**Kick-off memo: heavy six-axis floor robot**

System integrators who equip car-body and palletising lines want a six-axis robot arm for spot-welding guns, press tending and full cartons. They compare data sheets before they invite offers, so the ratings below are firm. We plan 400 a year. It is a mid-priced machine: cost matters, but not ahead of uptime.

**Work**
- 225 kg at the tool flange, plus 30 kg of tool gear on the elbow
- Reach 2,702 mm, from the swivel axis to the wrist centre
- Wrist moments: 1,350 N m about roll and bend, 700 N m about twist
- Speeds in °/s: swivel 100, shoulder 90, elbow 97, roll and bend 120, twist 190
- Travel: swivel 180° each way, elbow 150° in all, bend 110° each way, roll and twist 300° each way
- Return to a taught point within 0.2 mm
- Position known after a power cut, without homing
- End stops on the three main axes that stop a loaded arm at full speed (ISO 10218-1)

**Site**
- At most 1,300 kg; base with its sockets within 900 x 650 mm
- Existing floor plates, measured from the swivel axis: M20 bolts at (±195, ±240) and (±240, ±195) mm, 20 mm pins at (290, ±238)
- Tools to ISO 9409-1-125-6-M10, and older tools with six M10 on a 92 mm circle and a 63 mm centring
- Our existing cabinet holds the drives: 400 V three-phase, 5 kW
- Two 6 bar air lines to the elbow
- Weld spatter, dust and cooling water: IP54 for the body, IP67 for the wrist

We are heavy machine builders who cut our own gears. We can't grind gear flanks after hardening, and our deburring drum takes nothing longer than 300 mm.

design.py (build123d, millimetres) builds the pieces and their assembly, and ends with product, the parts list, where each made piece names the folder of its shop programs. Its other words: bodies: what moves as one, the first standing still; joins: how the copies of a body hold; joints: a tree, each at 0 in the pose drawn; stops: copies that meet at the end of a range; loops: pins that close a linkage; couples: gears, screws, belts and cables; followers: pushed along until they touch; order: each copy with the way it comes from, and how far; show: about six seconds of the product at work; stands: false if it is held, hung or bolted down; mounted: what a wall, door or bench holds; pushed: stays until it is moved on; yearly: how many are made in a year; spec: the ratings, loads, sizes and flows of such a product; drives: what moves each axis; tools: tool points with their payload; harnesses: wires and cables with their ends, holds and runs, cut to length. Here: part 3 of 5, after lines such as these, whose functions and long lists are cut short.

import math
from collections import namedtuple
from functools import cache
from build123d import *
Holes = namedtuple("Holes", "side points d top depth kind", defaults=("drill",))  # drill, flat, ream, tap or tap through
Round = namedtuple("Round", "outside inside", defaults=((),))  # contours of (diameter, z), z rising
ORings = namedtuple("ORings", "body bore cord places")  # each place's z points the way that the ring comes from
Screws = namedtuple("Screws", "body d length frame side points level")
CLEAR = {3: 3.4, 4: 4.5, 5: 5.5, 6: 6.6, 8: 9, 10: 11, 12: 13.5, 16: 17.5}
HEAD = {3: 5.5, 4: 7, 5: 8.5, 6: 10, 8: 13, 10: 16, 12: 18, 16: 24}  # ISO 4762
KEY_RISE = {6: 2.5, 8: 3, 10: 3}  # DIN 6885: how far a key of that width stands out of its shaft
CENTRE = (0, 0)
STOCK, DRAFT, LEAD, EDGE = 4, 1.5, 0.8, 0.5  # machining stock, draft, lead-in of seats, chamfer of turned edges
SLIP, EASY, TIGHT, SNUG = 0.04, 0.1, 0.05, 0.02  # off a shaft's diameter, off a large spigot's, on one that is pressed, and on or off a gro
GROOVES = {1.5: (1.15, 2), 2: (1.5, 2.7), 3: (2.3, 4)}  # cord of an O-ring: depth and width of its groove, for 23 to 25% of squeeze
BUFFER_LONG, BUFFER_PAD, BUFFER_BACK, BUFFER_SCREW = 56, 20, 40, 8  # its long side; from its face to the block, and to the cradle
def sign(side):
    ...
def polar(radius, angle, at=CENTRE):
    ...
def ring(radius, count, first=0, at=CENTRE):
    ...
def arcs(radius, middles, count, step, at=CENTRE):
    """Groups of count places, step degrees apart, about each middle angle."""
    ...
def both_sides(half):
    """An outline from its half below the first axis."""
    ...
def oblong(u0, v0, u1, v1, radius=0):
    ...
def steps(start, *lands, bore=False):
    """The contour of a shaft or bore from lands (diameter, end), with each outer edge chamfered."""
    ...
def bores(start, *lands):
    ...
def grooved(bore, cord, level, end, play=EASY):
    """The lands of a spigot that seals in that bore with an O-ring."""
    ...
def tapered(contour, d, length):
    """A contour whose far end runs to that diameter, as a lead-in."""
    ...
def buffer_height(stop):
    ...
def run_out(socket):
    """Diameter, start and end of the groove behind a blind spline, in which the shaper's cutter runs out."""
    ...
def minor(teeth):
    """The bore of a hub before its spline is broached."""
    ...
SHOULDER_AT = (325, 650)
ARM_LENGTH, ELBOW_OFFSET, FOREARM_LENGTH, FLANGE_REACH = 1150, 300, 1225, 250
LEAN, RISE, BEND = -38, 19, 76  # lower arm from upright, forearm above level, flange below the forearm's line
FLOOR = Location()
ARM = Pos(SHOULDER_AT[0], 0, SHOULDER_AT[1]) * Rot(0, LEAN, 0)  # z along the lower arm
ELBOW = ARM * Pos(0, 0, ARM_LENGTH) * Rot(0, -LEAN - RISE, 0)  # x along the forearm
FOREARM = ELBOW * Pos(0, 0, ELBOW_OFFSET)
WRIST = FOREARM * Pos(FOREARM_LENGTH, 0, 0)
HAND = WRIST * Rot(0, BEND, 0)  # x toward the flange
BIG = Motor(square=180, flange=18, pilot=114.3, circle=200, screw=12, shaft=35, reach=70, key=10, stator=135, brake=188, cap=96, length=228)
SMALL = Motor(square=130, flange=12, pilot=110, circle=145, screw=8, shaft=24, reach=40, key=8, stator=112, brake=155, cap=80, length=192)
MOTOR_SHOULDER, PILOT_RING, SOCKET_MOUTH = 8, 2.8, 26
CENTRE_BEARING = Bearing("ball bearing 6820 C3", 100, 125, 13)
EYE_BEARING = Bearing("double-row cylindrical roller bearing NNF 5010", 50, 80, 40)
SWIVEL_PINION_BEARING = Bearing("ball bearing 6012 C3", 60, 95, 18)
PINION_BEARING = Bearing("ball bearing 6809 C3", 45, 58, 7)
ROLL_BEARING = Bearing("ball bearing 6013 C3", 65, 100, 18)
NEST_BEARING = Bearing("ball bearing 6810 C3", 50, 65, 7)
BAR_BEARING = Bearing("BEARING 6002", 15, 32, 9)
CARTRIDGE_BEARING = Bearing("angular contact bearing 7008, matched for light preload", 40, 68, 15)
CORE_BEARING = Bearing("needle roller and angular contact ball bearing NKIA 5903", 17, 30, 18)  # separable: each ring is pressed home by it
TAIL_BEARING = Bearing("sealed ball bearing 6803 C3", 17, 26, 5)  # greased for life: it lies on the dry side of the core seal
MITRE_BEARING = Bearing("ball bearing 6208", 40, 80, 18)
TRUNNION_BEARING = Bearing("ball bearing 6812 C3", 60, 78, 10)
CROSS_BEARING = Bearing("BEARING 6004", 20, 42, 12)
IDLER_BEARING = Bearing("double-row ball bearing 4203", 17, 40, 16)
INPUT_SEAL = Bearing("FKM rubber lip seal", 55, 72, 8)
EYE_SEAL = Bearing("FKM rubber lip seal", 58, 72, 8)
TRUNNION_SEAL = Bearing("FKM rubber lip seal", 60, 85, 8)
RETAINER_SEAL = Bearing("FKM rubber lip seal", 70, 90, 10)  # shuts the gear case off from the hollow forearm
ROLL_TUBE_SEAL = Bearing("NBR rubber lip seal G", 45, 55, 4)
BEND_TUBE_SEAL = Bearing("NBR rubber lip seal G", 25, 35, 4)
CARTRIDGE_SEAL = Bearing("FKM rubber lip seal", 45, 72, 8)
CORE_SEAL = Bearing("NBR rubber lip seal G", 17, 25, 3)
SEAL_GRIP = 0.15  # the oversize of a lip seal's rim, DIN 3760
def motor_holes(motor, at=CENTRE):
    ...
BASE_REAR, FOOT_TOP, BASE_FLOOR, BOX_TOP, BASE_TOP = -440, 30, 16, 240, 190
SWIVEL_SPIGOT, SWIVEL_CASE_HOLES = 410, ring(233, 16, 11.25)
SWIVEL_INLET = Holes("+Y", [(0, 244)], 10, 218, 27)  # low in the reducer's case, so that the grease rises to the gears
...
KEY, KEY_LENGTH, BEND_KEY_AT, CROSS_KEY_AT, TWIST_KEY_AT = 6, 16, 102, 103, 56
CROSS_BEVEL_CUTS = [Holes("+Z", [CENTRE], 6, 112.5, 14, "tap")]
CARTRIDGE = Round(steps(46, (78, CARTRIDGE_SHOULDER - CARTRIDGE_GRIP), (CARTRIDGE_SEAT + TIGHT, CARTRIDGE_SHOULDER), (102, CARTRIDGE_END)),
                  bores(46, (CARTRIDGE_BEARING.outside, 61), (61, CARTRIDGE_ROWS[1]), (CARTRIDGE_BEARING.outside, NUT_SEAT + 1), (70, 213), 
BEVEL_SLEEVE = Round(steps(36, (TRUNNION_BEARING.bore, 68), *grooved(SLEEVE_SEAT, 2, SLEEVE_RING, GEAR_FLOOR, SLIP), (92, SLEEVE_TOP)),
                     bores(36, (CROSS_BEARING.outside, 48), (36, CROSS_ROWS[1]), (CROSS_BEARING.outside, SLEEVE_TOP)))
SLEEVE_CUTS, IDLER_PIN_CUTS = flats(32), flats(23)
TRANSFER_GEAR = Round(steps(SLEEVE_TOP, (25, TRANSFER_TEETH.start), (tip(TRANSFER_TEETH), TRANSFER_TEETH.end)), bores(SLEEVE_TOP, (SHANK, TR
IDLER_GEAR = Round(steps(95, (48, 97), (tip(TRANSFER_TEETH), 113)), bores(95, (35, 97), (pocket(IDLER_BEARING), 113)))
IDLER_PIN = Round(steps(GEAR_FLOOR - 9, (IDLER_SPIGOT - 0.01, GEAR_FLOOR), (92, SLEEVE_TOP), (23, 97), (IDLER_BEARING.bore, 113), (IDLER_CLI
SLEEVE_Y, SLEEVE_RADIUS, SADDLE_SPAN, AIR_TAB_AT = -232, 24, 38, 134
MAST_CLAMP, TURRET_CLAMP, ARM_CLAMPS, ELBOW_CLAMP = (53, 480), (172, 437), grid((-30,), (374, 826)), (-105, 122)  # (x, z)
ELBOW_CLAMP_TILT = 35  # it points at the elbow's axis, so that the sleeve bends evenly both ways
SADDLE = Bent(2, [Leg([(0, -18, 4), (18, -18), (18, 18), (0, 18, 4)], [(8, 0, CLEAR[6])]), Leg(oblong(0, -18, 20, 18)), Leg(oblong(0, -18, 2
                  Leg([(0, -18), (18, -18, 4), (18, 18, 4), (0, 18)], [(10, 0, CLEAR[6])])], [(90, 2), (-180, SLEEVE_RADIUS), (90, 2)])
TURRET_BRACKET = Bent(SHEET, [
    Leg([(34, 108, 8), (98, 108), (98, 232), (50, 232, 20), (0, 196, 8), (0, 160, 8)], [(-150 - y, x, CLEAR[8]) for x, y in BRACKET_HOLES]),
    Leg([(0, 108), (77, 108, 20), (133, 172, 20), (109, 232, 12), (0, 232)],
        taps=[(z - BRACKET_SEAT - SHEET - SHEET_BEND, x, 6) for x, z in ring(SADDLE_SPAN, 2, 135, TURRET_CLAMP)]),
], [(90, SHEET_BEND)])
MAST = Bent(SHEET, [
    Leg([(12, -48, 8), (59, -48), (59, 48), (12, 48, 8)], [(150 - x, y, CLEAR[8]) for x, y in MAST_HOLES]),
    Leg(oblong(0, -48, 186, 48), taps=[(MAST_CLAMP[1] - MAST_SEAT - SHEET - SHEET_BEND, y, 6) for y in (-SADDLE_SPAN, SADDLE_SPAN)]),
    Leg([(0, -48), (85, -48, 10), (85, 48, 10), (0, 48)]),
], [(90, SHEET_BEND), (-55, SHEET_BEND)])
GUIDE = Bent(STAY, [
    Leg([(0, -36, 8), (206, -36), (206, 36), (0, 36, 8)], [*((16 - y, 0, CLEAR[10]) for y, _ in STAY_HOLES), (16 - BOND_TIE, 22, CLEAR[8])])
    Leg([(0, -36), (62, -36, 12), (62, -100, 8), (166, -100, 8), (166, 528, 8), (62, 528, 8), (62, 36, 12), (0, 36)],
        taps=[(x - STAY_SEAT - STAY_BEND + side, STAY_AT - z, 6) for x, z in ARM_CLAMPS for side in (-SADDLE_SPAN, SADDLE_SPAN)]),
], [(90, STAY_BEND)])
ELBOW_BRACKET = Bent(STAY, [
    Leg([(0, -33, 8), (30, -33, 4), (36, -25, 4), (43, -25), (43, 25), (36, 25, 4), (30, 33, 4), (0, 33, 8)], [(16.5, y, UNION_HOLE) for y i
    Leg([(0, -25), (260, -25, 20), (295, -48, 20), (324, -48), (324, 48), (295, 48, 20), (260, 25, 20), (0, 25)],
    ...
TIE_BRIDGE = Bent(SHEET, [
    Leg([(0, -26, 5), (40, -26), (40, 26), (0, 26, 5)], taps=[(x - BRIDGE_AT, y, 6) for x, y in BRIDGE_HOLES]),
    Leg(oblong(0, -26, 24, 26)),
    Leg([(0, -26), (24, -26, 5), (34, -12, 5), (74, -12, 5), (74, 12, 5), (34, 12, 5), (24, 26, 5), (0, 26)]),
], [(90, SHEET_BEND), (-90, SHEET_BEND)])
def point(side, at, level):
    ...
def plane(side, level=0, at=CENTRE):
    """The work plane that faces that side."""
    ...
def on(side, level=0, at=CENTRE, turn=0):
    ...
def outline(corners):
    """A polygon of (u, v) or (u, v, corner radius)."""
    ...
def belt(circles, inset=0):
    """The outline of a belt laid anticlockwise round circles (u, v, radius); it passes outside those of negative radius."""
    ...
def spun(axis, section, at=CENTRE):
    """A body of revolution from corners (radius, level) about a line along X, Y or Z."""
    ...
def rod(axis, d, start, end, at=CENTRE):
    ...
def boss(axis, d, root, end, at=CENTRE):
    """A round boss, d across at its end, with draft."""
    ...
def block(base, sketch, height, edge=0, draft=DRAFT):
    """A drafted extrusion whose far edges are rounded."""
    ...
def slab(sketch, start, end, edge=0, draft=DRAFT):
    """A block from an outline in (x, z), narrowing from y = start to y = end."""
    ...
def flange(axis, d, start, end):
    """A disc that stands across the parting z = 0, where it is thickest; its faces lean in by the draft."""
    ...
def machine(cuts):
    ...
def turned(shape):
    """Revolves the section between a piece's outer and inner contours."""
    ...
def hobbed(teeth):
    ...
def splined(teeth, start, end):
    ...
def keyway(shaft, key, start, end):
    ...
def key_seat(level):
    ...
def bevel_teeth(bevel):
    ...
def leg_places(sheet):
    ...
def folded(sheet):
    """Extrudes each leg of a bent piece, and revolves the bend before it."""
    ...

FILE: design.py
@cache
def forearm_skin():
    with BuildPart() as skin:
        add(spun("X", [(0, 305), (121, 305), (98, 336, 20), (98, 468, 4), (100, 471, 4), (100, 507, 12), (88, 524, 20), (88, 808, 20), (126, 846, 18), (126, 900), (0, 900)]))
        add([flange("X", 296, CASE_FRONT - 12, FOREARM_FLANGE + 6), flange("X", 252, 880, COLLAR_END + 6)])
        for start, end, corner in FOREARM_PADS:
            add(block(plane("+Z", 70), outline(oblong(start, -36, end, 36, corner)), FOREARM_PAD + STOCK - 70))
        add([block(plane(side, sign(side) * 100), outline(oblong(840, -34, 872, 34, 7)), 29, 3, 8) for side in ("+Y", "-Y")])
    return skin.part


def forearm_room():
    return spun("X", [(0, 220), (76, 222), (76, 340), (83, 360), (83, 495), (FOREARM_BORE / 2, 520), (FOREARM_BORE / 2, 815), (92, 848), (92, 990), (0, 993)])


def make_forearm():
    with BuildPart() as forearm:
        add(forearm_skin())
        add(forearm_room(), mode=Mode.SUBTRACT)
        machine(FOREARM_CUTS)
    return forearm.part


@cache
def wrist_base_skin():
    neck = [(-200, 72, 68, 62), (-170, 66, 54, 40), (-135, 65, 50, 30), (-70, 65, 50, 24), (-10, 65, 50, 22)]  # x, half width, half height, corner
    with BuildPart() as skin:
        loft([plane("+X", x) * outline([(-y, 0), (1.5 - y, -z, r), (y - 1.5, -z, r), (y, 0), (y - 1.5, z, r), (1.5 - y, z, r)]) for x, y, z, r in neck])
        add([flange("X", 2 * WRIST_RADIUS, ROLL_FACE - 9, WRIST_FLANGE + 5), flange("Y", 2 * WRIST_RADIUS, BEND_FACE - 10, DISC_SEAT + 4)])
        add([flange("Y", 121, BEND_FACE, NOSE_SIDE + 4), flange("X", 78, 30, NOSE_END + 5)])
        for side in ("+Z", "-Z"):
            way = sign(side)
            add(block(Plane.XY, outline(oblong(ROLL_FACE - 8, 90, WRIST_FLANGE + 4, WRIST_PAD + 3, 3)), 29 * way, 2))  # pad for a tool cable's bracket
            for low, high in (((-12, -66, 42, 0, 20), (-5, -68, 34, -62, 2.5)), ((-198, -7, -130, 7), (-197, -5, -193, 5))):  # gussets to the disc and to the flange
                loft([Plane.XY.offset(way * z) * outline(oblong(*corners)) for z, corners in ((42, low), (98 if low[0] > -100 else 79, high))])
    return skin.part


@cache
def wrist_base_room():
    with BuildPart() as room:
        add(spun("Y", [(0, -131), (37, -130), (37, 3 - MITRE_SEAT), (45, 3 - MITRE_SEAT, 2), (45, 38, 6), (35, 38), (35, 105), (0, 106)]))
        add(spun("X", [(0, -271), (41, -270), (41, -10), (28, -10), (28, 95), (0, 96)]))
    return room.part


def make_wrist_base():
    with BuildPart() as wrist:
        add(wrist_base_skin())
        add(wrist_base_room(), mode=Mode.SUBTRACT)
        machine(WRIST_BASE_CUTS)
    return wrist.part


CHEEK_OUTLINE = [(0, 0, COVER_RADIUS + 1), (148, -78, 14), (148, 78, 14)]


def throat_web():
    """Slopes from the front plate's edges to the mitre housing, clear of the wrist base's neck at full bend; an arch spans the disc."""
    with BuildPart() as web:
        extrude(plane("-Y", GEAR_CHEEK_INNER + 2) * outline(both_sides([(88, -27), (129, -84), (134, -84)])), GEAR_CHEEK_INNER - CHEEK_INNER + 4)
        add(spun("Y", [(0, CHEEK_SEAT), (WRIST_RADIUS + 8, CHEEK_SEAT), (WRIST_RADIUS + 8, -36, 40), (80, 6), (0, 6)]), mode=Mode.SUBTRACT)
    return web.part


@cache
def rocker_skin():
    with BuildPart() as skin:
        add(slab(belt(CHEEK_OUTLINE), CHEEK_INNER, CHEEK_SEAT - STOCK))
        add(slab(outline(oblong(128, -91, TWIST_SEAT + 6, 91, 10)), CHEEK_INNER, LID_SEAT + STOCK, draft=1.1))  # front plate
        add(slab(outline(LID_OUTLINE), GEAR_CHEEK_INNER, LID_SEAT + STOCK))
        add(spun("Y", [(0, -38), (38, -38, 34), (38, 80), (0, 80)], TRANSFER_AT))  # housing of the last mitre pair
        add(slab(belt([(*BEND_ZERO, 14), (-80, 0, 66)]), CHEEK_INNER, CHEEK_INNER - 16, 3))  # lug for the gauge pin
        add(block(plane("+Z", 84), outline(oblong(TWIST_ZERO[0] - 8, -68, TWIST_ZERO[0] + 8, -12, 4)), ROCKER_PAD - 84, 1.5))
        for y, way, radius in ((CHEEK_INNER, 1, 16), (GEAR_CHEEK_INNER, -1, 24)):  # blends in the fork's throat
            throat = [(132, y - 2 * way), (132, y + way * (radius + 1)), (129, y + way * (radius + 1)), (129, y, radius), (128 - radius, y), (128 - radius, y - 2 * way)]
            extrude(outline(throat), 74, both=True)
        add(throat_web())
        add(boss("Y", 198, CHEEK_SEAT - 10, CHEEK_INNER), mode=Mode.SUBTRACT)
    return skin.part


@cache
def rocker_room():
    with BuildPart() as room:
        add(slab(outline(oblong(-35, -45, 144, 45, 12)), GEAR_FLOOR + 3, LID_SEAT + 35))
        add([spun("Y", [(0, -27), (28, -27, 24), (28, LID_SEAT), (0, LID_SEAT)], TRANSFER_AT), rod("X", 50, TRANSFER_AT[0], TWIST_SEAT + 35)])
    return room.part


def make_rocking_body():
    with BuildPart() as body:
        add(rocker_skin())
        add(rocker_room(), mode=Mode.SUBTRACT)
        machine(ROCKER_CUTS)
    return body.part


@cache
def lid_skin():
    with BuildPart() as skin:
        add(slab(outline(LID_OUTLINE), LID_SEAT - 3, LID_SEAT + 8))
        extrude(skin.faces().sort_by(Axis.Y)[-1], 15, taper=38)
        with BuildSketch():  # the crown falls away toward both ends
            Polygon((-80, LID_SEAT + 11), (0, LID_TOP), (75, LID_TOP), (165, LID_SEAT + 13), (165, 150), (-80, 150), align=None)
        extrude(amount=100, both=True, mode=Mode.SUBTRACT)
    return skin.part


def make_gear_lid():
    with BuildPart() as lid:
        add(lid_skin())
        with BuildSketch(plane("+Y", LID_CROWN)):  # the crown is milled down round the boss for the grease plugs
            add(outline(LID_OUTLINE))
            add(belt(LID_BOSS), mode=Mode.SUBTRACT)
        extrude(amount=STOCK, mode=Mode.SUBTRACT)
        machine(LID_CUTS)
    return lid.part


# ---------------------------------------------------------------- Turned and milled pieces
def turned_piece(shape, cuts=()):
    with BuildPart() as piece:
        turned(shape)
        machine(cuts)
    return piece.part


def make_motor_plate():
    with BuildPart() as plate:
        extrude(plane("+Z", WRIST_MOTOR_SEAT) * belt(CASE_OUTLINE), CASE_REAR - WRIST_MOTOR_SEAT)
        with BuildSketch(plane("+Z", CASE_REAR, MOTOR_PLATE_PINS[1])):
            SlotOverall(*DOWEL_SLOT, rotation=90)
        extrude(amount=-DOWEL_DEPTH, mode=Mode.SUBTRACT)
        machine(MOTOR_PLATE_CUTS)
    return plate.part


CABLE_TUBE_CUTS = [Holes("+Z", TUBE_HOLES, CLEAR[6], TUBE_TOP, TUBE_TOP - TUBE_SEAT)]
CENTRE_GEAR_CUTS = [Holes("+Z", CENTRE_GEAR_HOLES, 15, CENTRE_TEETH.end, 9, "flat"), Holes("+Z", CENTRE_GEAR_HOLES, CLEAR[8], CENTRE_TEETH.end - 9, 15)]
SWIVEL_DOG = Round(steps(LEVER_SEAT + 2, (DOG_NOSE, 266))[:-1] + [(DOG_NECK, 286), (DOG_NECK, DOG_SEAT - DOG_FLANGE)]
                   + steps(DOG_SEAT - DOG_FLANGE, (DOG_RIM, DOG_SEAT), (DOG_SPIGOT - SLIP, DOG_SEAT + 10)))
SWIVEL_DOG_CUTS = [Holes("+Z", DOG_HOLES, CLEAR[12], DOG_SEAT, DOG_FLANGE)]


def make_cable_tube():
    return turned_piece(CABLE_TUBE, CABLE_TUBE_CUTS + TUBE_PIN_HOLES)


def make_balancer_pin():
    return turned_piece(BALANCER_PIN)


def make_lower_eye_cap():
    return turned_piece(eye_cap(CHIN_RADIUS), cap_cuts(CHIN_RADIUS))


def make_upper_eye_cap():
    return turned_piece(eye_cap(UPPER_EYE_RADIUS), cap_cuts(UPPER_EYE_RADIUS))


def make_bend_cover():
    return turned_piece(BEND_COVER, BEND_COVER_CUTS)


def make_tool_flange():
    return turned_piece(TOOL_FLANGE, TOOL_FLANGE_CUTS)


def make_bearing_cartridge():
    return turned_piece(CARTRIDGE)


def make_bevel_sleeve():
    return turned_piece(BEVEL_SLEEVE, SLEEVE_CUTS)


def make_bearing_plug():
    return turned_piece(BEARING_PLUG)


def make_bearing_retainer():
    return turned_piece(BEARING_RETAINER, RETAINER_CUTS)


def make_idler_pin():
    return turned_piece(IDLER_PIN, IDLER_PIN_CUTS)


def make_cartridge_spacer():
    return turned_piece(CARTRIDGE_SPACER)


def make_cross_spacer():
    return turned_piece(CROSS_SPACER)


def make_swivel_dog():
    return turned_piece(SWIVEL_DOG, SWIVEL_DOG_CUTS)


def make_tube_bush():
    return turned_piece(TUBE_BUSH)

# ---------------------------------------------------------------- Moulded rubber; each is slit along one side with a knife, and closes round the harness
def make_tube_grommet():
    top, bore, cup, rim, wall = TUBE_TOP, BUNDLE / 2, CUP / 2, TUBE_BORE / 2 + 0.6, 6
    with BuildPart() as grommet:
        add(spun("Z", [(bore, GROMMET_NECK, 2), (bore + wall, GROMMET_NECK, 2), (bore + wall, CUP_FLOOR - wall, 2), (cup + wall, CUP_FLOOR - wall, 4), (cup + wall, top - 2, 2),
                       (rim - wall, top - 2, 2), (rim - wall, top - 20, 1), (rim, top - 20, 2), (rim, top), (52, top), (52, GROMMET_TOP, 2),
                       (cup, GROMMET_TOP), (cup, CUP_FLOOR), (bore, CUP_FLOOR)]))
    return grommet.part


def make_potting():
    """Poured between the spread and etched cores and crowned, so that water runs off."""
    with BuildPart() as potting:
        add(spun("Z", [(BUNDLE / 2, CUP_FLOOR), (CUP / 2, CUP_FLOOR), (CUP / 2, GROMMET_TOP), (BUNDLE / 2, GROMMET_TOP + 1, 2)]))
    return potting.part


def liner(bundle):
    """A bush that its saddle squeezes by a millimetre."""
    with BuildPart() as bush:
        add(spun("Z", both_sides([(bundle / 2, -12, 20), (bundle / 2 + 6, -24, 2), (SLEEVE_RADIUS + 0.5, -24, 1.5)])))
    return bush.part


def make_mast_liner():
    return liner(BUNDLE)


def make_saddle_liner():
    return liner(ARM_BUNDLE)


# ---------------------------------------------------------------- Gears and shafts
def make_centre_gear():
    with BuildPart() as gear:
        turned(CENTRE_GEAR)
        machine(CENTRE_GEAR_CUTS)
        hobbed(CENTRE_TEETH)
    return gear.part


def motor_pinion(blank, motor, teeth):
    with BuildPart() as pinion:
        turned(blank)
        keyway(motor.shaft, motor.key, MOTOR_SHOULDER, motor.reach + 1)
        hobbed(teeth)
    return pinion.part


def make_swivel_pinion():
    return motor_pinion(SWIVEL_PINION, BIG, SWIVEL_PINION_TEETH)


def make_roll_pinion():
    return motor_pinion(ROLL_PINION, SMALL, ROLL_PINION_TEETH)


def make_bend_pinion():
    return motor_pinion(BEND_PINION, SMALL, BEND_PINION_TEETH)


def make_twist_pinion():
    return motor_pinion(TWIST_PINION, SMALL, TWIST_PINION_TEETH)


def shaft_gear(shape, teeth, spline, hub_start):
    with BuildPart() as gear:
        turned(shape)
        splined(spline, hub_start, shape.outside[-1][1])
        hobbed(teeth)
    return gear.part


def make_roll_gear():
    return shaft_gear(ROLL_GEAR, ROLL_TEETH, ROLL_SPLINES[0], ROLL_TEETH.start)


def make_bend_gear():
    return shaft_gear(BEND_GEAR, BEND_TEETH, BEND_SPLINE, BEND_TEETH.start)


def make_twist_gear():
    return shaft_gear(TWIST_GEAR, TWIST_TEETH, BAR_SPLINE, BAR_SHOULDER)


def make_roll_tube():
    with BuildPart() as tube:
        turned(ROLL_TUBE)
        for spline in ROLL_SPLINES:
            hobbed(spline)
    return tube.part


def make_bend_tube():
    with BuildPart() as tube:
        turned(BEND_TUBE)
        hobbed(BEND_SPLINE)
        add(rod("Z", *run_out(BEND_SOCKET)), mode=Mode.SUBTRACT)
        splined(BEND_SOCKET, BEND_SOCKET.start, BEND_SOCKET.end)
    return tube.part


def make_twist_bar():
    with BuildPart() as bar:
        turned(TWIST_BAR)
        hobbed(BAR_SPLINE)
        add(rod("Z", *run_out(BAR_SOCKET)), mode=Mode.SUBTRACT)
        splined(BAR_SOCKET, BAR_SOCKET.start, BAR_SOCKET.end)
    return bar.part


def input_bevel(shape, bevel, spline):
    with BuildPart() as gear:
        turned(shape)
        bevel_teeth(bevel)
        hobbed(spline)
    return gear.part


def make_bend_input_bevel():
    return input_bevel(BEND_INPUT_BEVEL, LARGE_BEVEL, BEND_STUB)


def make_twist_input_bevel():
    return input_bevel(TWIST_INPUT_BEVEL, SMALL_BEVEL, TWIST_STUB)


def keyed_bevel(shape, bevel, key_at, cuts=()):
    with BuildPart() as gear:
        turned(shape)
        key_seat(key_at)
        machine(cuts)
        bevel_teeth(bevel)
    return gear.part


def make_bend_bevel():
    return keyed_bevel(BEND_BEVEL, LARGE_BEVEL, BEND_KEY_AT)


def make_cross_bevel():
    return keyed_bevel(CROSS_BEVEL, SMALL_BEVEL, CROSS_KEY_AT, CROSS_BEVEL_CUTS)


def make_twist_bevel():
    return keyed_bevel(TWIST_BEVEL, SMALL_BEVEL, TWIST_KEY_AT)


def make_transfer_gear():
    with BuildPart() as gear:
        turned(TRANSFER_GEAR)
        keyway(20, KEY, TRANSFER_GEAR.inside[0][1], TRANSFER_TEETH.end)
        hobbed(TRANSFER_TEETH)
    return gear.part


def make_idler_gear():
    with BuildPart() as gear:
        turned(IDLER_GEAR)
        hobbed(TRANSFER_TEETH)
    return gear.part


# ---------------------------------------------------------------- Sheet metal and the board
def bent_piece(sheet):
    with BuildPart() as piece:
        folded(sheet)
    return piece.part


def make_cable_saddle():
    return bent_piece(SADDLE)


def make_turret_bracket():
    return bent_piece(TURRET_BRACKET)


def make_cable_mast():
    return bent_piece(MAST)


def make_cable_guide():
    return bent_piece(GUIDE)


def make_elbow_bracket():
    return bent_piece(ELBOW_BRACKET)


def make_tie_bridge():
    return bent_piece(TIE_BRIDGE)


def connector_plate_blank():
    with BuildSketch() as blank:
        add(outline(PLATE_OUTLINE))
        with Locations(*SOCKETS):
            RectangleRounded(*SOCKET_CUTOUT, 3, mode=Mode.SUBTRACT)
        with Locations(*AIR_PORTS):
            Circle(UNION_HOLE / 2, mode=Mode.SUBTRACT)
        with Locations(*PLATE_HOLES):
            Circle(CLEAR[6] / 2, mode=Mode.SUBTRACT)
    return blank.sketch


CONNECTOR_PLATE_CUTS = [Holes("+Z", places, d, PLATE_THICKNESS, PLATE_THICKNESS, kind)
                        for places, d, kind in ((SOCKET_SCREWS, 4, "tap through"), ([EARTH_AT], 6, "tap through"), (STANDOFFS, 4.2, "drill"))]


def make_connector_plate():
    with BuildPart() as plate:
        extrude(connector_plate_blank(), PLATE_THICKNESS)
        machine(CONNECTOR_PLATE_CUTS)
    return plate.part


def make_plate_gasket():
    with BuildPart() as gasket:
        with BuildSketch():
            add(outline(PLATE_OUTLINE))
            add(outline(oblong(*WINDOW)), mode=Mode.SUBTRACT)
            with Locations(*PLATE_HOLES):
                Circle(GASKET_HOLE / 2, mode=Mode.SUBTRACT)
        extrude(amount=GASKET)
    return gasket.part


def round_cover(diameter, holes):
    with BuildPart() as cover:
        with BuildSketch():
            Circle(diameter / 2)
            with Locations(*holes):
                Circle(CLEAR[5] / 2, mode=Mode.SUBTRACT)
        extrude(amount=COVER_SHEET)
    return cover.part


def make_arm_cover():
    return round_cover(COVER_DIAMETER, [(x - COVER_AT[0], z - COVER_AT[1]) for x, z in COVER_HOLES])


def make_floor_cover():
    with BuildPart() as cover:
        add(round_cover(FLOOR_COVER, FLOOR_HOLES))
        machine([Holes("+Z", [DRAIN_AT], DRAIN_HOLE, COVER_SHEET, COVER_SHEET)])
    return cover.part


LEVER_OUTLINE, LEVER_BORE = [(x, 0, LEVER_WIDTH / 2) for x in (0, LEVER_LENGTH)], Holes("+Z", [CENTRE], PIVOT, LEVER_THICKNESS, LEVER_THICKNESS + 2, "ream")


def make_stop_lever():
    with BuildPart() as lever:
        extrude(belt(LEVER_OUTLINE), LEVER_THICKNESS)
        machine([LEVER_BORE])
    return lever.part


def make_encoder_board():
    with BuildPart() as board:
        with BuildSketch():
            Rectangle(*BOARD_SIZE)
            with Locations(*BOARD_HOLES):
                Circle(1.6, mode=Mode.SUBTRACT)
            with Locations(*((CELL_AT[0] + u, CELL_AT[1] + v) for u, v in HOLDER_HOLES)):
                Circle(1.32, mode=Mode.SUBTRACT)
        extrude(amount=BOARD_THICKNESS)
    return board.part


# ---------------------------------------------------------------- Bought servo motors: flange face at z = 0, shaft toward +z
def power_root(motor):
    return Pos(motor.square / 2 + motor.socket - 10, 0, -motor.stator - motor.socket / 2 - 9)


def power_mouth(motor):
    """The power socket: across the large motors, toward the rear on the small one."""
    return power_root(motor) * (on("-Z", -SOCKET_MOUTH) if motor == SMALL else on("-Y", -SOCKET_MOUTH))


def encoder_mouth(motor):
    root = Pos(motor.cap / 2 + 12, 0, 18 - motor.length)
    return root * (on("-Z", -20) if motor == SMALL else on("-Y", -SOCKET_MOUTH))


def make_motor_stator(motor):
    with BuildPart() as stator:
        with BuildSketch():
            RectangleRounded(motor.square, motor.square, motor.square / 10)
        extrude(amount=-motor.flange)
        with BuildSketch():
            RegularPolygon(motor.square / 2 - 3, 8, major_radius=False, rotation=22.5)
        extrude(amount=-motor.stator)
        add(rod("Z", motor.pilot - SLIP, 0, 5))
        depth, width = GROOVES[1.5]
        add(spun("Z", oblong(motor.pilot / 2 - depth, PILOT_RING - width / 2, motor.pilot / 2, PILOT_RING + width / 2)), mode=Mode.SUBTRACT)
        add([rod("Z", motor.square / 2 + 2, -motor.stator, -22), rod("Z", motor.shaft + 5.1, -22, 5)], mode=Mode.SUBTRACT)
        machine([Holes("+Z", motor_holes(motor), CLEAR[motor.screw], 0, motor.flange)])
    return stator.part


def make_motor_rotor(motor):
    with BuildPart() as rotor:
        turned(Round(steps(-motor.brake - 12, (20, 4 - motor.stator), (motor.square / 2, -23), (motor.shaft + 5, MOTOR_SHOULDER), (motor.shaft - 0.02, motor.reach))))
        with BuildSketch(Plane((0, 0, (motor.reach + MOTOR_SHOULDER) / 2), x_dir=(0, 0, 1), z_dir=(1, 0, 0))):
            SlotOverall(motor.reach - MOTOR_SHOULDER - 6, motor.key - 0.04)  # DIN 6885 key at the low limit of h9; its flanks bear in the hub's JS9 keyway
        extrude(amount=motor.shaft / 2 + KEY_RISE[motor.key])
        machine([Holes("+Z", [CENTRE], motor.screw, motor.reach, 26)])
    return rotor.part


def screw_heads(d, level, places):
    """The heads of a motor's own screws, which face its rear."""
    add([rod("Z", HEAD[d], level - d, level + 1, at) for at in places])
    with BuildSketch(Plane.XY.offset(level - d)) as sockets:
        with Locations(*places):
            RegularPolygon(0.41 * d, 6, major_radius=False)
    extrude(sockets.sketch, 0.55 * d, mode=Mode.SUBTRACT)


def make_motor_brake(motor):
    mouth = Plane(power_mouth(motor))
    with BuildPart() as brake:
        with BuildSketch(Plane.XY.offset(-motor.stator)):
            RegularPolygon(motor.square / 2 - 2, 8, major_radius=False, rotation=22.5)
        extrude(amount=motor.stator - motor.brake)
        chamfer(brake.faces().sort_by(Axis.Z)[0].edges(), 4)
        with BuildSketch(Plane.XY.offset(-motor.brake)):  # cooling ribs
            with GridLocations(10, 0, motor.square // 20, 1):
                Rectangle(5, motor.square)
            Circle(motor.cap / 2 + 3, mode=Mode.SUBTRACT)
        extrude(amount=12, mode=Mode.SUBTRACT)
        with Locations(power_root(motor) * Pos(4.5 - motor.socket / 4, 0, 0)):
            Box(1.5 * motor.socket, motor.socket + 8, motor.socket + 8)
        add(Solid.make_cylinder(motor.socket / 2, 12, mouth.offset(-12)))
        add(rod("Z", 20.1, -motor.brake, -motor.stator), mode=Mode.SUBTRACT)
        screw_heads(5, -motor.brake, arcs(motor.square / 2 - 9, (0, 180), 2, 56))
    return brake.part


def make_motor_encoder(motor):
    with BuildPart() as encoder:
        add(spun("Z", [(0, -motor.length), (motor.cap / 2 - 2, -motor.length, 6), (motor.cap / 2, -motor.brake), (11, -motor.brake),
                       (11, -motor.brake - 13), (0, -motor.brake - 13)]))
        with Locations((motor.cap / 2 + 6, 0, 18 - motor.length)):
            Box(32, 30, 24)
        add(Solid.make_cylinder(7, 12, Plane(encoder_mouth(motor)).offset(-12)))
        ears = ring(motor.cap / 2 + 4, 4, 45)
        add([rod("Z", 10, -motor.brake - 4, -motor.brake, at) for at in ears])
        screw_heads(4, -motor.brake - 4, ears)
    return encoder.part


# ---------------------------------------------------------------- Bought cycloidal reducers, with their own main bearings and shaft seals
MAIN_BEARINGS = {  # axis, running diameter and levels of the two rows
    "swivel": ("Z", SWIVEL_OUTPUT, (200, 285)), "shoulder": ("Y", SHOULDER_OUTPUT, (-20, 66)), "elbow": ("Y", ELBOW_OUTPUT, (-45, 38)),
    "roll": ("X", ROLL_OUTPUT, (950, 974)), "bend": ("Y", BEND_OUTPUT, (-132, -113)), "twist": ("X", 148, (170, 188)),
}
FACE_RINGS = {  # the O-ring in each face that closes a grease room: side, level and bore
    "Swivel output": ("+Z", TURRET_SEAT, 305), "Shoulder output": ("+Y", SHOULDER_SEAT, 220), "Shoulder case": ("-Y", HUB_SEAT, 312),
    "Elbow output": ("-Y", HEAD_SEAT, 120), "Elbow case": ("+Y", ELBOW_SEAT, 255), "Roll case": ("-X", COLLAR_END, 200),
    "Roll output": ("+X", FOREARM_LENGTH + ROLL_FACE, 120), "Bend output": ("+Y", BEND_FACE, 120), "Bend case": ("-Y", COVER_INNER, 220),
    "Twist case": ("-X", TWIST_SEAT, 130),
}
GREASE_PORTS = {  # where grease enters and leaves the units
    "Swivel case": [SWIVEL_INLET],
    "Shoulder case": [Holes("-Y", [HUB_NIPPLE], 40, -40, 7)], "Shoulder output": [Holes("+Y", [(0, PORT_RADIUS)], 8, SHOULDER_SEAT, 30)],
    "Elbow case": [Holes("+Y", [ELBOW_NIPPLE], 12, 61, 9)], "Elbow output": [Holes("-Y", [CENTRE], 12, HEAD_SEAT, 12)],
    "Roll case": [ROLL_INLET, Holes("+Z", [(ROLL_FLANGE - 10, 0)], 4, 116, 20), *(Holes(side, [COLLAR_PORT], 8, sign(side) * ROLL_SPIGOT / 2, 57) for side in ("+Z", "-Z"))],
    "Bend case": [Holes("-Y", ring(32, 2), 16, -147, 7)], "Bend output": [Holes("+Y", ring(32, 2), 16, BEND_FACE, 58)],
    "Twist case": [Holes("-X", ring(26, 2), 10, 151, 12)],
}


def ports_and_groove(name):
    machine(GREASE_PORTS.get(name, ()))
    if name in FACE_RINGS:
        (side, level, bore), (depth, width) = FACE_RINGS[name], GROOVES[3]
        add(on(side, level) * spun("Z", oblong(bore / 2, -depth, bore / 2 + width, 0)), mode=Mode.SUBTRACT)


def ball_rows(name, play=0):
    axis, d, levels = MAIN_BEARINGS[name]
    return [spun(axis, [(d / 2 + u + play, level + v) for u, v in both_sides([(-1, -6), (4, -2)])]) for level in levels]


def reducer_case(name, section, *holes):
    with BuildPart() as case:
        add(spun(MAIN_BEARINGS[name][0], section))
        add(ball_rows(name, SLIP), mode=Mode.SUBTRACT)
        machine(holes)
        ports_and_groove(f"{name.title()} case")
    return case.part


def reducer_output(name, section, *holes):
    with BuildPart() as output:
        add([spun(MAIN_BEARINGS[name][0], section), *ball_rows(name)])
        machine(holes)
        ports_and_groove(f"{name.title()} output")
    return output.part


def fitted(diameter):
    """The radius of a spigot that enters a seat of that diameter."""
    return (diameter - EASY) / 2


def make_swivel_reducer_case():
    r = fitted(SWIVEL_SPIGOT)
    return reducer_case("swivel", [(SWIVEL_OUTPUT / 2, 170), (r, 170), (r, BASE_TOP), (250, BASE_TOP), (250, 222, 2), (218, 222), (218, 262), (214, 266), (214, 303), (SWIVEL_OUTPUT / 2, 303)],
                        Holes("+Z", SWIVEL_CASE_HOLES, CLEAR[16], 222, 32))


def make_swivel_reducer_output():
    r = fitted(SWIVEL_OUTPUT)
    return reducer_output("swivel", [(49, 172), (r, 172), (r, TURRET_SEAT), (96, TURRET_SEAT), (96, 297), (66.05, 297), (66.05, 231), (49, 231)],
                        Holes("-Z", SWIVEL_OUTPUT_HOLES, 26, 172, 42, "flat"), Holes("-Z", SWIVEL_OUTPUT_HOLES, CLEAR[16], 214, 96))


def make_swivel_reducer_input():
    with BuildPart() as sleeve:
        add(spun("Z", [(53, 232), (66, 232), (66, 298), (94, 298), (94, CENTRE_TEETH.start), (70, CENTRE_TEETH.start), (70, 309), (53, 309)]))
        machine([Holes("+Z", CENTRE_GEAR_HOLES, 8, CENTRE_TEETH.start, 19)])
    return sleeve.part


def input_way(motor_seat, mouth, end):
    """The bore that takes an input gear, and centres its nose."""
    wide, narrow = (INPUT_SEAL.bore + 1) / 2, (INPUT_NOSE + 1) / 2
    return [(wide, mouth), (wide, motor_seat - 84), (narrow, motor_seat - 98), (narrow, end)]


def make_shoulder_reducer_case():
    r, bore = fitted(SHOULDER_SPIGOT), SHOULDER_OUTPUT / 2
    return reducer_case("shoulder", [(bore, -34.1), (0, -34.1), (0, -40), (146, -40), (146, 29), (r, 29), (r, HUB_SEAT), (181, HUB_SEAT), (181, 80), (156, 80), (156, 96), (bore, 96)],
                        Holes("-Y", SHOULDER_CASE_HOLES, 12, HUB_SEAT, 26))


def make_shoulder_reducer_output():
    r = fitted(SHOULDER_OUTPUT)
    return reducer_output("shoulder", [(r, -34), (r, SHOULDER_SEAT), *input_way(SHOULDER_MOTOR_SEAT, SHOULDER_SEAT, -34)],
                          Holes("+Y", SHOULDER_OUTPUT_HOLES, 12, SHOULDER_SEAT, 26))


def make_elbow_reducer_case():
    r, bore = fitted(ELBOW_SPIGOT), ELBOW_OUTPUT / 2
    return reducer_case("elbow", [(bore, -69), (127, -69), (127, 30), (156, 30), (156, ELBOW_SEAT), (r, ELBOW_SEAT), (r, 61), (28, 61), (28, 53), (bore, 53)],
                        Holes("+Y", ELBOW_CASE_HOLES, 12, ELBOW_SEAT, 25))


def make_elbow_reducer_output():
    r = fitted(ELBOW_OUTPUT)
    return reducer_output("elbow", [(0, HEAD_SEAT), (r, HEAD_SEAT), (r, 52.9), *input_way(ELBOW_MOTOR_SEAT, 52.9, -69), (0, -69)],
                          Holes("-Y", ELBOW_OUTPUT_HOLES, 12, HEAD_SEAT, 26))


def make_input_gear(axis):
    """From the motor's flange face. The taper of 14 degrees before the seal's track is that of DIN 3760."""
    start, end = MOTOR_SHOULDER + 1, INPUT_ENDS[axis]
    outside = [*tapered(steps(start, (INPUT_SEAL.bore, 58)), 50, 10), (50, 80), (INPUT_NOSE, 90), (INPUT_NOSE, end - 3), (INPUT_NOSE - 4, end)]
    with BuildPart() as gear:
        turned(Round(outside, bores(start, (BIG.shaft, BIG.reach), (CLEAR[BIG.screw], DRAW_SEAT), (20, end))))
        keyway(BIG.shaft, BIG.key, start, BIG.reach)
    return gear.part


def make_reducer_input(outside, bore, key, start, depth, end):
    """The keyed input shaft of a wrist reducer."""
    with BuildPart() as shaft:
        turned(Round(steps(start, (outside, end)), [(bore + 1, start), (bore, start + 0.5), (bore, start + depth), (0, start + depth)]))
        keyway(bore, key, start, start + depth)
    return shaft.part


def make_roll_reducer_case():
    bore, spigot = ROLL_OUTPUT / 2, steps(ROLL_NOSE_END, *grooved(ROLL_NOSE, 3, ROLL_NOSE_RING, ROLL_STEP), (ROLL_SPIGOT - EASY, COLLAR_END))[:-2]
    return reducer_case("roll", [(42.05, 887.95), (37, 887.95), (37, ROLL_STEP), (86, ROLL_STEP), (86, ROLL_NOSE_END), *((d / 2, x) for d, x in spigot),
                                 (fitted(ROLL_SPIGOT), COLLAR_END), (125, COLLAR_END), (125, ROLL_FLANGE), (107, ROLL_FLANGE), (107, 997), (bore, 997), (bore, 940), (42.05, 940)],
                        Holes("+X", [*ROLL_CASE_HOLES, ROLL_ZERO], CLEAR[8], ROLL_FLANGE, 20))


def make_roll_reducer_output():
    face = FOREARM_LENGTH + ROLL_FACE
    return reducer_output("roll", [(42.5, 940.1), (fitted(ROLL_OUTPUT), 940.1), (fitted(ROLL_OUTPUT), face), (27, face), (27, 990.05), (42.5, 990.05)],
                        Holes("+X", ROLL_OUTPUT_HOLES, 10, face, 22))


def make_roll_reducer_input():
    with BuildPart() as sleeve:
        turned(Round(steps(888, (84, 990)), [*bores(888, (minor(ROLL_SPLINES[1]), 916))[:-1], (47, 930), (47, 990)]))  # the cone lifts the bend tube to its seal
        splined(ROLL_SPLINES[1], 888, 915)
    return sleeve.part


def make_bend_reducer_case():
    r, bore = fitted(BEND_SPIGOT), BEND_OUTPUT / 2
    return reducer_case("bend", [(18.05, -147), (r, -147), (r, COVER_INNER), (COVER_RADIUS - 1, COVER_INNER), (COVER_RADIUS - 1, CHEEK_SEAT), (r, CHEEK_SEAT), (r, -91),
                              (bore, -91), (bore, -141), (18.05, -141)],
                        Holes("+Y", BEND_COVER_HOLES, CLEAR[8], CHEEK_SEAT, 20), Holes("+Y", BEND_CASE_HOLES, 8, CHEEK_SEAT, 20))


def make_bend_reducer_output():
    return reducer_output("bend", oblong(18.05, -140.9, fitted(BEND_OUTPUT), BEND_FACE), Holes("+Y", BEND_OUTPUT_HOLES, 10, BEND_FACE, 22))


def make_twist_reducer_case():
    r = fitted(TWIST_SPIGOT)
    with BuildPart() as case:
        with BuildSketch(plane("+X", TWIST_SEAT)):
            Rectangle(182, 174)
            Circle(108, mode=Mode.INTERSECT)
            Circle(80, mode=Mode.SUBTRACT)
        extrude(amount=16)
        add(spun("X", [(18.05, 151), (r, 151), (r, TWIST_SEAT), (88, TWIST_SEAT), (88, 211), (TWIST_OUTPUT / 2, 211), (TWIST_OUTPUT / 2, 196), (74, 196), (74, 162), (18.05, 162)]))
        add(ball_rows("twist", SLIP), mode=Mode.SUBTRACT)
        machine([Holes("+X", TWIST_CASE_HOLES, CLEAR[8], TWIST_SEAT + 16, 16)])
        ports_and_groove("Twist case")
    return case.part


def make_twist_reducer_output():
    r = fitted(TWIST_OUTPUT)
    return reducer_output("twist", [(18.5, 162.1), (73.9, 162.1), (73.9, 196.5), (r, 196.5), (r, FLANGE_SEAT), (0, FLANGE_SEAT), (0, 206), (18.5, 206)],
                        Holes("+X", FLANGE_SCREW_HOLES, 8, FLANGE_SEAT, 18))


# ---------------------------------------------------------------- Other bought parts
def make_balancer_cylinder():
    with BuildPart() as cylinder:
        add(spun("Z", [(0, EYE_NECK - 30), (12, EYE_NECK - 30), (12, EYE_NECK), (42, EYE_NECK, 3), (42, CYLINDER_END, 5), (18.05, CYLINDER_END),
                       (18.05, BALANCER_OPEN - 470), (35, BALANCER_OPEN - 470), (35, BALANCER_SHUT - 500), (25, BALANCER_SHUT - 500), (25, 125), (0, 125)]))
    return cylinder.part


def make_balancer_rod():
    with BuildPart() as piston:
        add(spun("Z", [(0, EYE_NECK - 30), (12, EYE_NECK - 30), (12, EYE_NECK), (18, EYE_NECK), (18, 470), (34.95, 470), (34.95, 500), (0, 500)]))
        add(rod("X", 10, -44, 0, (0, EYE_NECK + 6)))  # charging valve
        with BuildSketch(plane("-X", -43, (0, EYE_NECK + 6))):
            RegularPolygon(9.5, 6, major_radius=False)
        extrude(amount=16)
    return piston.part


@cache
def make_ring(bore, outside, width):
    """A washer, a shim or a standoff."""
    with BuildPart() as part:
        with BuildSketch():
            Circle(outside / 2)
            Circle(bore / 2, mode=Mode.SUBTRACT)
        extrude(amount=width)
    return part.part


def bearing_ring(bearing, seat, way):
    """The ring on that seat diameter."""
    wall, width, gap = (bearing.outside - bearing.bore) / 2, bearing.width, 0.04 * (way < 0)
    rim, race = bearing.bore / 2 + 0.32 * wall + gap, bearing.bore / 2 + 0.23 * wall + gap
    land = seat / 2 + way * 0.32 * wall
    half = [(seat / 2, 0.4), (seat / 2 + way * 0.4, 0), (land, 0), *[(land, 0.4), (rim, 0.4)] * (way < 0), (rim, 0.36 * width + gap), (race, 0.4 * width + gap)]
    with BuildPart() as part:
        add(spun("Z", half + [(r, width - z) for r, z in reversed(half)]))
        if bearing == CORE_BEARING and way > 0:  # its one shoulder takes the thrust; the plain end slides into the needles
            add(spun("Z", oblong(race, width / 2, rim, width)), mode=Mode.SUBTRACT)
    return part.part


@cache
def make_inner_ring(bearing):
    return bearing_ring(bearing, bearing.bore, 1)


@cache
def make_outer_ring(bearing):
    return bearing_ring(bearing, bearing.outside, -1)

@cache
def make_lip_seal(seal):
    inner, outer, width, wall = seal.bore / 2, (seal.outside + SEAL_GRIP) / 2, seal.width, seal.width / 4
    with BuildPart() as part:  # its open side, which faces the grease, is toward +z
        add(spun("Z", [(inner + wall / 2, 0), (outer, 0), (outer, width), (outer - wall, width), (outer - wall, wall), (inner + 1.25 * wall, wall),
                       (inner + wall, 3.5 * wall), (inner, 3.5 * wall), (inner, 2.5 * wall)]))
    return part.part


def make_circlip(clip):
    with BuildPart() as part:
        add(make_ring(*clip[1:]))
        with Locations((clip.outside / 2, 0, 0)):
            Box(clip.outside / 2, clip.bore / 8, 10, mode=Mode.SUBTRACT)
    return part.part


def make_o_ring(bore, cord):
    with BuildPart() as part:
        Torus((bore + cord) / 2, cord / 2)
    return part.part


def make_buffer(stop):
    with BuildPart() as pad:
        extrude(outline(both_sides([(0, -stop.width / 2, 2), (BUFFER_PAD, -stop.width / 2)])), buffer_height(stop))
    return pad.part


def make_buffer_block(stop):
    height, middle = buffer_height(stop), [((BUFFER_PAD + BUFFER_BACK) / 2, 0)]
    with BuildPart() as steel:
        extrude(outline(both_sides([(BUFFER_PAD, -stop.width / 2), (BUFFER_BACK, -stop.width / 2, 1)])), height)
        machine([Holes("+Z", middle, HEAD[BUFFER_SCREW] + 1, height, BUFFER_SCREW), Holes("+Z", middle, CLEAR[BUFFER_SCREW], height, height)])
    return steel.part


def make_drain_valve():
    """Its slit floor lets water out and no dust in."""
    neck = DRAIN_HOLE / 2 + 0.2
    with BuildPart() as valve:
        add(spun("Z", [(0, -3), (8, -3, 1), (8, 0), (neck, 0), (neck, COVER_SHEET), (6, COVER_SHEET), (neck - 0.5, COVER_SHEET + 1), (3, COVER_SHEET + 1), (3, -2), (0, -2)]))
    return valve.part


def make_shoulder_screw():
    with BuildPart() as screw:
        turned(Round(steps(-18, (12, 0), (PIVOT - SLIP, PIVOT_LENGTH), (24, PIVOT_LENGTH + 11))))
        with BuildSketch(Plane.XY.offset(PIVOT_LENGTH + 11)):
            RegularPolygon(4, 6, major_radius=False)
        extrude(amount=-6, mode=Mode.SUBTRACT)
    return screw.part


def make_lock_nut():
    with BuildPart() as nut:
        turned(Round([(49, 0), (56, 2), (56, 12)], [(NUT_THREAD[0], 0), (NUT_THREAD[0], 12)]))
        with PolarLocations(28, 4):
            Box(5, 6, 30, mode=Mode.SUBTRACT)
    return nut.part


def make_sealing_cap():
    with BuildPart() as cap:
        add(spun("Z", [(28, 0), (31.04, 0), (31.04, 8, 1), (0, 8), (0, 6), (28, 6)]))
    return cap.part


@cache
def make_screw(d, length):
    with BuildPart() as screw:
        add(spun("Z", [(0, -length), (d / 2 - 0.6, -length), (d / 2, 0.6 - length), (d / 2, 0), (HEAD[d] / 2, 0), (HEAD[d] / 2, 0.9 * d), (0.44 * HEAD[d], d), (0, d)]))
        with BuildSketch(Plane.XY.offset(d)):
            RegularPolygon(0.41 * d, 6, major_radius=False)
        extrude(amount=-0.55 * d, mode=Mode.SUBTRACT)
    return screw.part


@cache
def make_key():
    with BuildPart() as key:
        with BuildSketch():
            SlotOverall(KEY_LENGTH, KEY)
        extrude(amount=KEY)
    return key.part


@cache
def make_dowel(d, length):
    return turned_piece(Round(steps(0, (d, length))))


@cache
def make_grease_nipple():
    with BuildPart() as nipple:
        add(spun("Z", [(0, -8), (5, -8), (5, 4), (2.5, 6), (2.5, 9), (3.3, 10), (3.3, 12), (2, 13), (0, 13)]))
        with BuildSketch():
            RegularPolygon(7, 6, major_radius=False)
        extrude(amount=5)
    return nipple.part


@cache
def make_grease_plug():
    with BuildPart() as plug:
        turned(Round(steps(-8, (10, 0))))
        with BuildSketch():
            RegularPolygon(2.5, 6, major_radius=False)
        extrude(amount=-4, mode=Mode.SUBTRACT)
    return plug.part


@cache
def make_air_union():
    with BuildPart() as union:
        with BuildSketch():
            RegularPolygon(11, 6, major_radius=False)
        extrude(amount=18)
        add(rod("Z", 16, -UNION_SHANK, 0))
        add([rod("Z", AIR_THREAD, 6, 18), rod("Z", 5, -UNION_SHANK, 6)], mode=Mode.SUBTRACT)
    return union.part


@cache
def make_union_nut():
    with BuildPart() as nut:
        with BuildSketch():
            RegularPolygon(11, 6, major_radius=False)
            Circle(8, mode=Mode.SUBTRACT)
        extrude(amount=6)
    return nut.part


@cache
def make_socket():
    with BuildPart() as socket:
        with BuildSketch():
            RectangleRounded(140, 43, 4)
            with Locations(*SOCKET_HOLES):
                Circle(CLEAR[4] / 2, mode=Mode.SUBTRACT)
        extrude(amount=4)
        extrude(outline(oblong(-60, -21, 60, 21, 5)), 28)
        extrude(outline(oblong(-55, -17, 55, 17, 3)), -14)
        extrude(plane("+Z", 16) * outline(oblong(-56.5, -18, 56.5, 18, 3)), 12, mode=Mode.SUBTRACT)
    return socket.part


# ---------------------------------------------------------------- Places
def half_pitch(teeth):
    """Turns a wheel so that a gap faces its partner's tooth."""
    return Rot(0, 0, 180 / teeth.count)


def clamp(frame, at, up, along):
    """On the harness's centre line: y along it, z away from the bracket."""
    return frame * Plane(at, x_dir=Vector(along).cross(Vector(up)), z_dir=up).location


def face_rings(body, frame, *names):
    return {name: ORings(body, bore, 3, [frame * on(side, level) * Pos(0, 0, -GROOVES[3][0] / 2)]) for name, (side, level, bore) in FACE_RINGS.items() if name in names}


BIG_MOTORS = [on("-Z", SWIVEL_MOTOR_SEAT, SWIVEL_MOTOR_AT, 90), on("-Y", SHOULDER_MOTOR_SEAT, SHOULDER_AT, -90), ELBOW * on("-Y", ELBOW_MOTOR_SEAT, CENTRE, 180)]
SMALL_MOTORS = [FOREARM * on("+X", WRIST_MOTOR_SEAT, at, turn) for at, turn in zip(WRIST_MOTORS, (0, 180, 180))]
BIG_ROTORS = [BIG_MOTORS[0] * half_pitch(SWIVEL_PINION_TEETH), *BIG_MOTORS[1:]]
SMALL_ROTORS = [place * half_pitch(ROLL_PINION_TEETH) for place in SMALL_MOTORS]
PINS = [on("+Y", 0, CHIN_AT), ARM * on("+Y", 0, ARM_PIN_AT)]
SHAFTS, STUBS = FOREARM * on("+X"), WRIST * on("-X")
BEND_SHAFT, TWIST_SHAFT = WRIST * on("-Y") * half_pitch(LARGE_BEVEL), HAND * on("+X", TRANSFER_AT[0], CENTRE, BEND)
SLEEVES = [HAND * on("+Y", 0, at) for at in (CENTRE, TRANSFER_AT)]
CROSS_TURN = half_pitch(SMALL_BEVEL) * Rot(0, 0, -BEND)
CROSS_SHAFTS = [place * CROSS_TURN for place in SLEEVES]
KEYED_SHAFTS = [*CROSS_SHAFTS, BEND_SHAFT, TWIST_SHAFT]
IDLER = HAND * on("+Y", 0, IDLER_AT) * half_pitch(TRANSFER_TEETH) * CROSS_TURN.inverse()
BOARD = on("+X", PLATE_FACE + BOARD_STAND, BOARD_AT)
AIR_TAB = ELBOW * Pos(ELBOW_CLAMP[0], AIR_TAB_AT, ELBOW_BRACKET_SEAT) * Rot(0, 0, -90) * leg_places(ELBOW_BRACKET)[1].inverse()
UNIONS = [*(on("-X", PLATE_FACE, at) for at in AIR_PORTS), *(AIR_TAB * on("-Z", 0, hole[:2]) for hole in ELBOW_BRACKET.legs[0].holes)]
CLAMPS = [
    clamp(FLOOR, point("+Y", MAST_CLAMP, 0), (-1, 0, 0), (0, 0, 1)),
    clamp(FLOOR, point("+Y", TURRET_CLAMP, SLEEVE_Y), (0, 1, 0), (1, 0, 1)),
    *(clamp(ARM, point("+Y", at, SLEEVE_Y), (0, -1, 0), (0, 0, 1)) for at in ARM_CLAMPS),
    clamp(ELBOW, point("+Y", ELBOW_CLAMP, SLEEVE_Y), (0, -1, 0), point("+Y", polar(1, 90 + ELBOW_CLAMP_TILT), 0)),
]
BEARINGS = {  # name: size, places
    "Centre bearing": (CENTRE_BEARING, [Pos(0, 0, CENTRE_TEETH.end - k * CENTRE_BEARING.width) for k in (2, 1)]),
    "Eye bearing": (EYE_BEARING, [pin * Pos(0, 0, PIN_END) for pin in PINS]),
    "Swivel pinion bearing": (SWIVEL_PINION_BEARING, [on("+Z", PINION_SEAT, SWIVEL_MOTOR_AT)]),
    "Pinion bearing": (PINION_BEARING, [place * Pos(0, 0, NOSE_START) for place in SMALL_MOTORS[:2]]),
    "Roll bearing": (ROLL_BEARING, [SHAFTS * Pos(0, 0, ROLL_ROW)]),
    "Nest bearing": (NEST_BEARING, [SHAFTS * Pos(0, 0, 172)]),
    "Bar bearing": (BAR_BEARING, [SHAFTS * Pos(0, 0, BAR_CLIP_AT)]),
    "Cartridge bearing": (CARTRIDGE_BEARING, [STUBS * Pos(0, 0, z) for z in CARTRIDGE_ROWS]),
    "Core bearing": (CORE_BEARING, [STUBS * Pos(0, 0, CORE_ROW)]),
    "Tail bearing": (TAIL_BEARING, [STUBS * Pos(0, 0, TAIL_ROW)]),
    "Mitre bearing": (MITRE_BEARING, [BEND_SHAFT * Pos(0, 0, MITRE_SEAT)]),
    "Trunnion bearing": (TRUNNION_BEARING, [SLEEVES[0] * Pos(0, 0, 46)]),
    "Cross bearing": (CROSS_BEARING, [sleeve * Pos(0, 0, z) for sleeve in SLEEVES for z in CROSS_ROWS]),
    "Idler bearing": (IDLER_BEARING, [IDLER * Pos(0, 0, TRANSFER_TEETH.start)]),
}
SEALS = {  # name: size, places
    "Input": (INPUT_SEAL, [on("-Y", SHOULDER_SEAT + 10, SHOULDER_AT), ELBOW * on("-Y", ELBOW_SEAT + 17)]),
    "Eye": (EYE_SEAL, [pin * on("-Z", EYE_INNER - 1) for pin in PINS]),
    "Trunnion": (TRUNNION_SEAL, [WRIST * on("-Y", NOSE_SIDE - 1)]),
    "Retainer": (RETAINER_SEAL, [SHAFTS * on("-Z", RETAINER_LIP)]),
    "Roll tube": (ROLL_TUBE_SEAL, [SHAFTS * on("-Z", 223.5)]),
    "Bend tube": (BEND_TUBE_SEAL, [SHAFTS * on("-Z", 186)]),
    "Cartridge": (CARTRIDGE_SEAL, [STUBS * on("-Z", 221)]),
    "Core": (CORE_SEAL, [STUBS * on("-Z", CORE_END + 4)]),
}
STOPS = {"Swivel": ("base", FLOOR, SWIVEL_STOPS), "Shoulder": ("turret", FLOOR, SHOULDER_STOPS), "Elbow": ("elbow", ELBOW, ELBOW_STOPS)}
LEVER = on("+Z", LEVER_SEAT, LEVER_AT)
GREASE_ROOMS = [  # inlet and outlet
    (on("+Y", SWIVEL_INLET.top, *SWIVEL_INLET.points), on("+Z", DECK_TOP - 2, DECK_PLUG)),  # swivel
    (ARM * on("-Y", ARM_OUTER + 12, HUB_NIPPLE), on("+Y", SHOULDER_MOTOR_SEAT, SHOULDER_PLUG)),  # shoulder
    (ELBOW * on("+Y", ELBOW_MOTOR_SEAT, ELBOW_NIPPLE), ARM * on("-Y", HEAD_FACE, HEAD_AT)),  # elbow
    (ELBOW * on("-Y", -144, CASE_NIPPLE), SHAFTS * on("-Z", WRIST_MOTOR_SEAT, CASE_PLUG)),  # spur gears
    (FOREARM * on("+X", ROLL_FLANGE, *ROLL_INLET.points), FOREARM * on("-Z", -125, COLLAR_PORT)),  # roll
    (HAND * on("-Y", COVER_CROWN), WRIST * on("+Y", NOSE_SIDE - 2, NECK_PLUG)),  # bend
]
GREASE_PLUGS = [*(outlet for _, outlet in GREASE_ROOMS), HAND * on("+Z", 38, MITRE_PLUG),
                *(HAND * on("+Y", LID_TOP, at) for at in LID_PLUGS),  # the twist's gears are greased through the lid's two
                FOREARM * on("+Z", 123, COLLAR_PORT)]
O_RINGS = {
    "Lower tube": ORings("turret", 93, 3, [on("-Z", TUBE_RINGS[0])]),
    "Upper tube": ORings("turret", 103, 3, [on("-Z", TUBE_RINGS[1])]),
    **{f"{axis} motor": ORings(body, 112, 1.5, [place * Pos(0, 0, PILOT_RING)])
       for axis, body, place in zip(("Swivel", "Shoulder", "Elbow"), ("turret", "turret", "elbow"), BIG_MOTORS)},
    "Wrist motor": ORings("elbow", 107.5, 1.5, [place * Pos(0, 0, PILOT_RING) for place in SMALL_MOTORS]),
    "Lower cap": ORings("cylinder", 77, 2, [LOWER_EYE * on("+Y", CAP_RING)]),
    "Upper cap": ORings("piston", 77, 2, [UPPER_EYE * on("+Y", CAP_RING)]),
    "Plug": ORings("elbow", 29, 2, [SHAFTS * Pos(0, 0, PLUG_RING)]),
    "Retainer": ORings("elbow", 97, 2, [SHAFTS * on("-Z", RETAINER_RING)]),
    "Roll nose": ORings("elbow", 185, 3, [SHAFTS * on("-Z", ROLL_NOSE_RING)]),
    "Sleeve": ORings("hand", 59, 2, [place * on("-Z", SLEEVE_RING) for place in SLEEVES]),
    **face_rings("turret", FLOOR, "Swivel output"), **face_rings("turret", ARM, "Shoulder output"), **face_rings("arm", ARM, "Shoulder case"),
    **face_rings("arm", ELBOW, "Elbow output"), **face_rings("elbow", ELBOW, "Elbow case"), **face_rings("elbow", FOREARM, "Roll case"),
    **face_rings("wrist", FOREARM, "Roll output"), **face_rings("wrist", WRIST, "Bend output"), **face_rings("hand", HAND, "Bend case", "Twist case"),
}
SCREWS = {
    "Swivel case screw": Screws("base", 16, 55, FLOOR, "+Z", SWIVEL_CASE_HOLES, 222),
    "Plate screw": Screws("base", 6, 16, FLOOR, "-X", PLATE_HOLES, PLATE_FACE),
    "Socket screw": Screws("base", 4, 10, FLOOR, "-X", SOCKET_SCREWS, PLATE_FACE - 4),
    "Earth screw": Screws("base", 6, 8, FLOOR, "+X", [EARTH_AT], PLATE_BACK + LOCK_WASHER),
    "Frame earth screw": Screws("base", 6, 12, FLOOR, "-X", EARTH_HOLES, EARTH_FACE - LOCK_WASHER),
    "Arm earth screw": Screws("arm", 6, 12, ARM, "-Y", [ARM_EARTH], ARM_EARTH_SEAT - LOCK_WASHER),
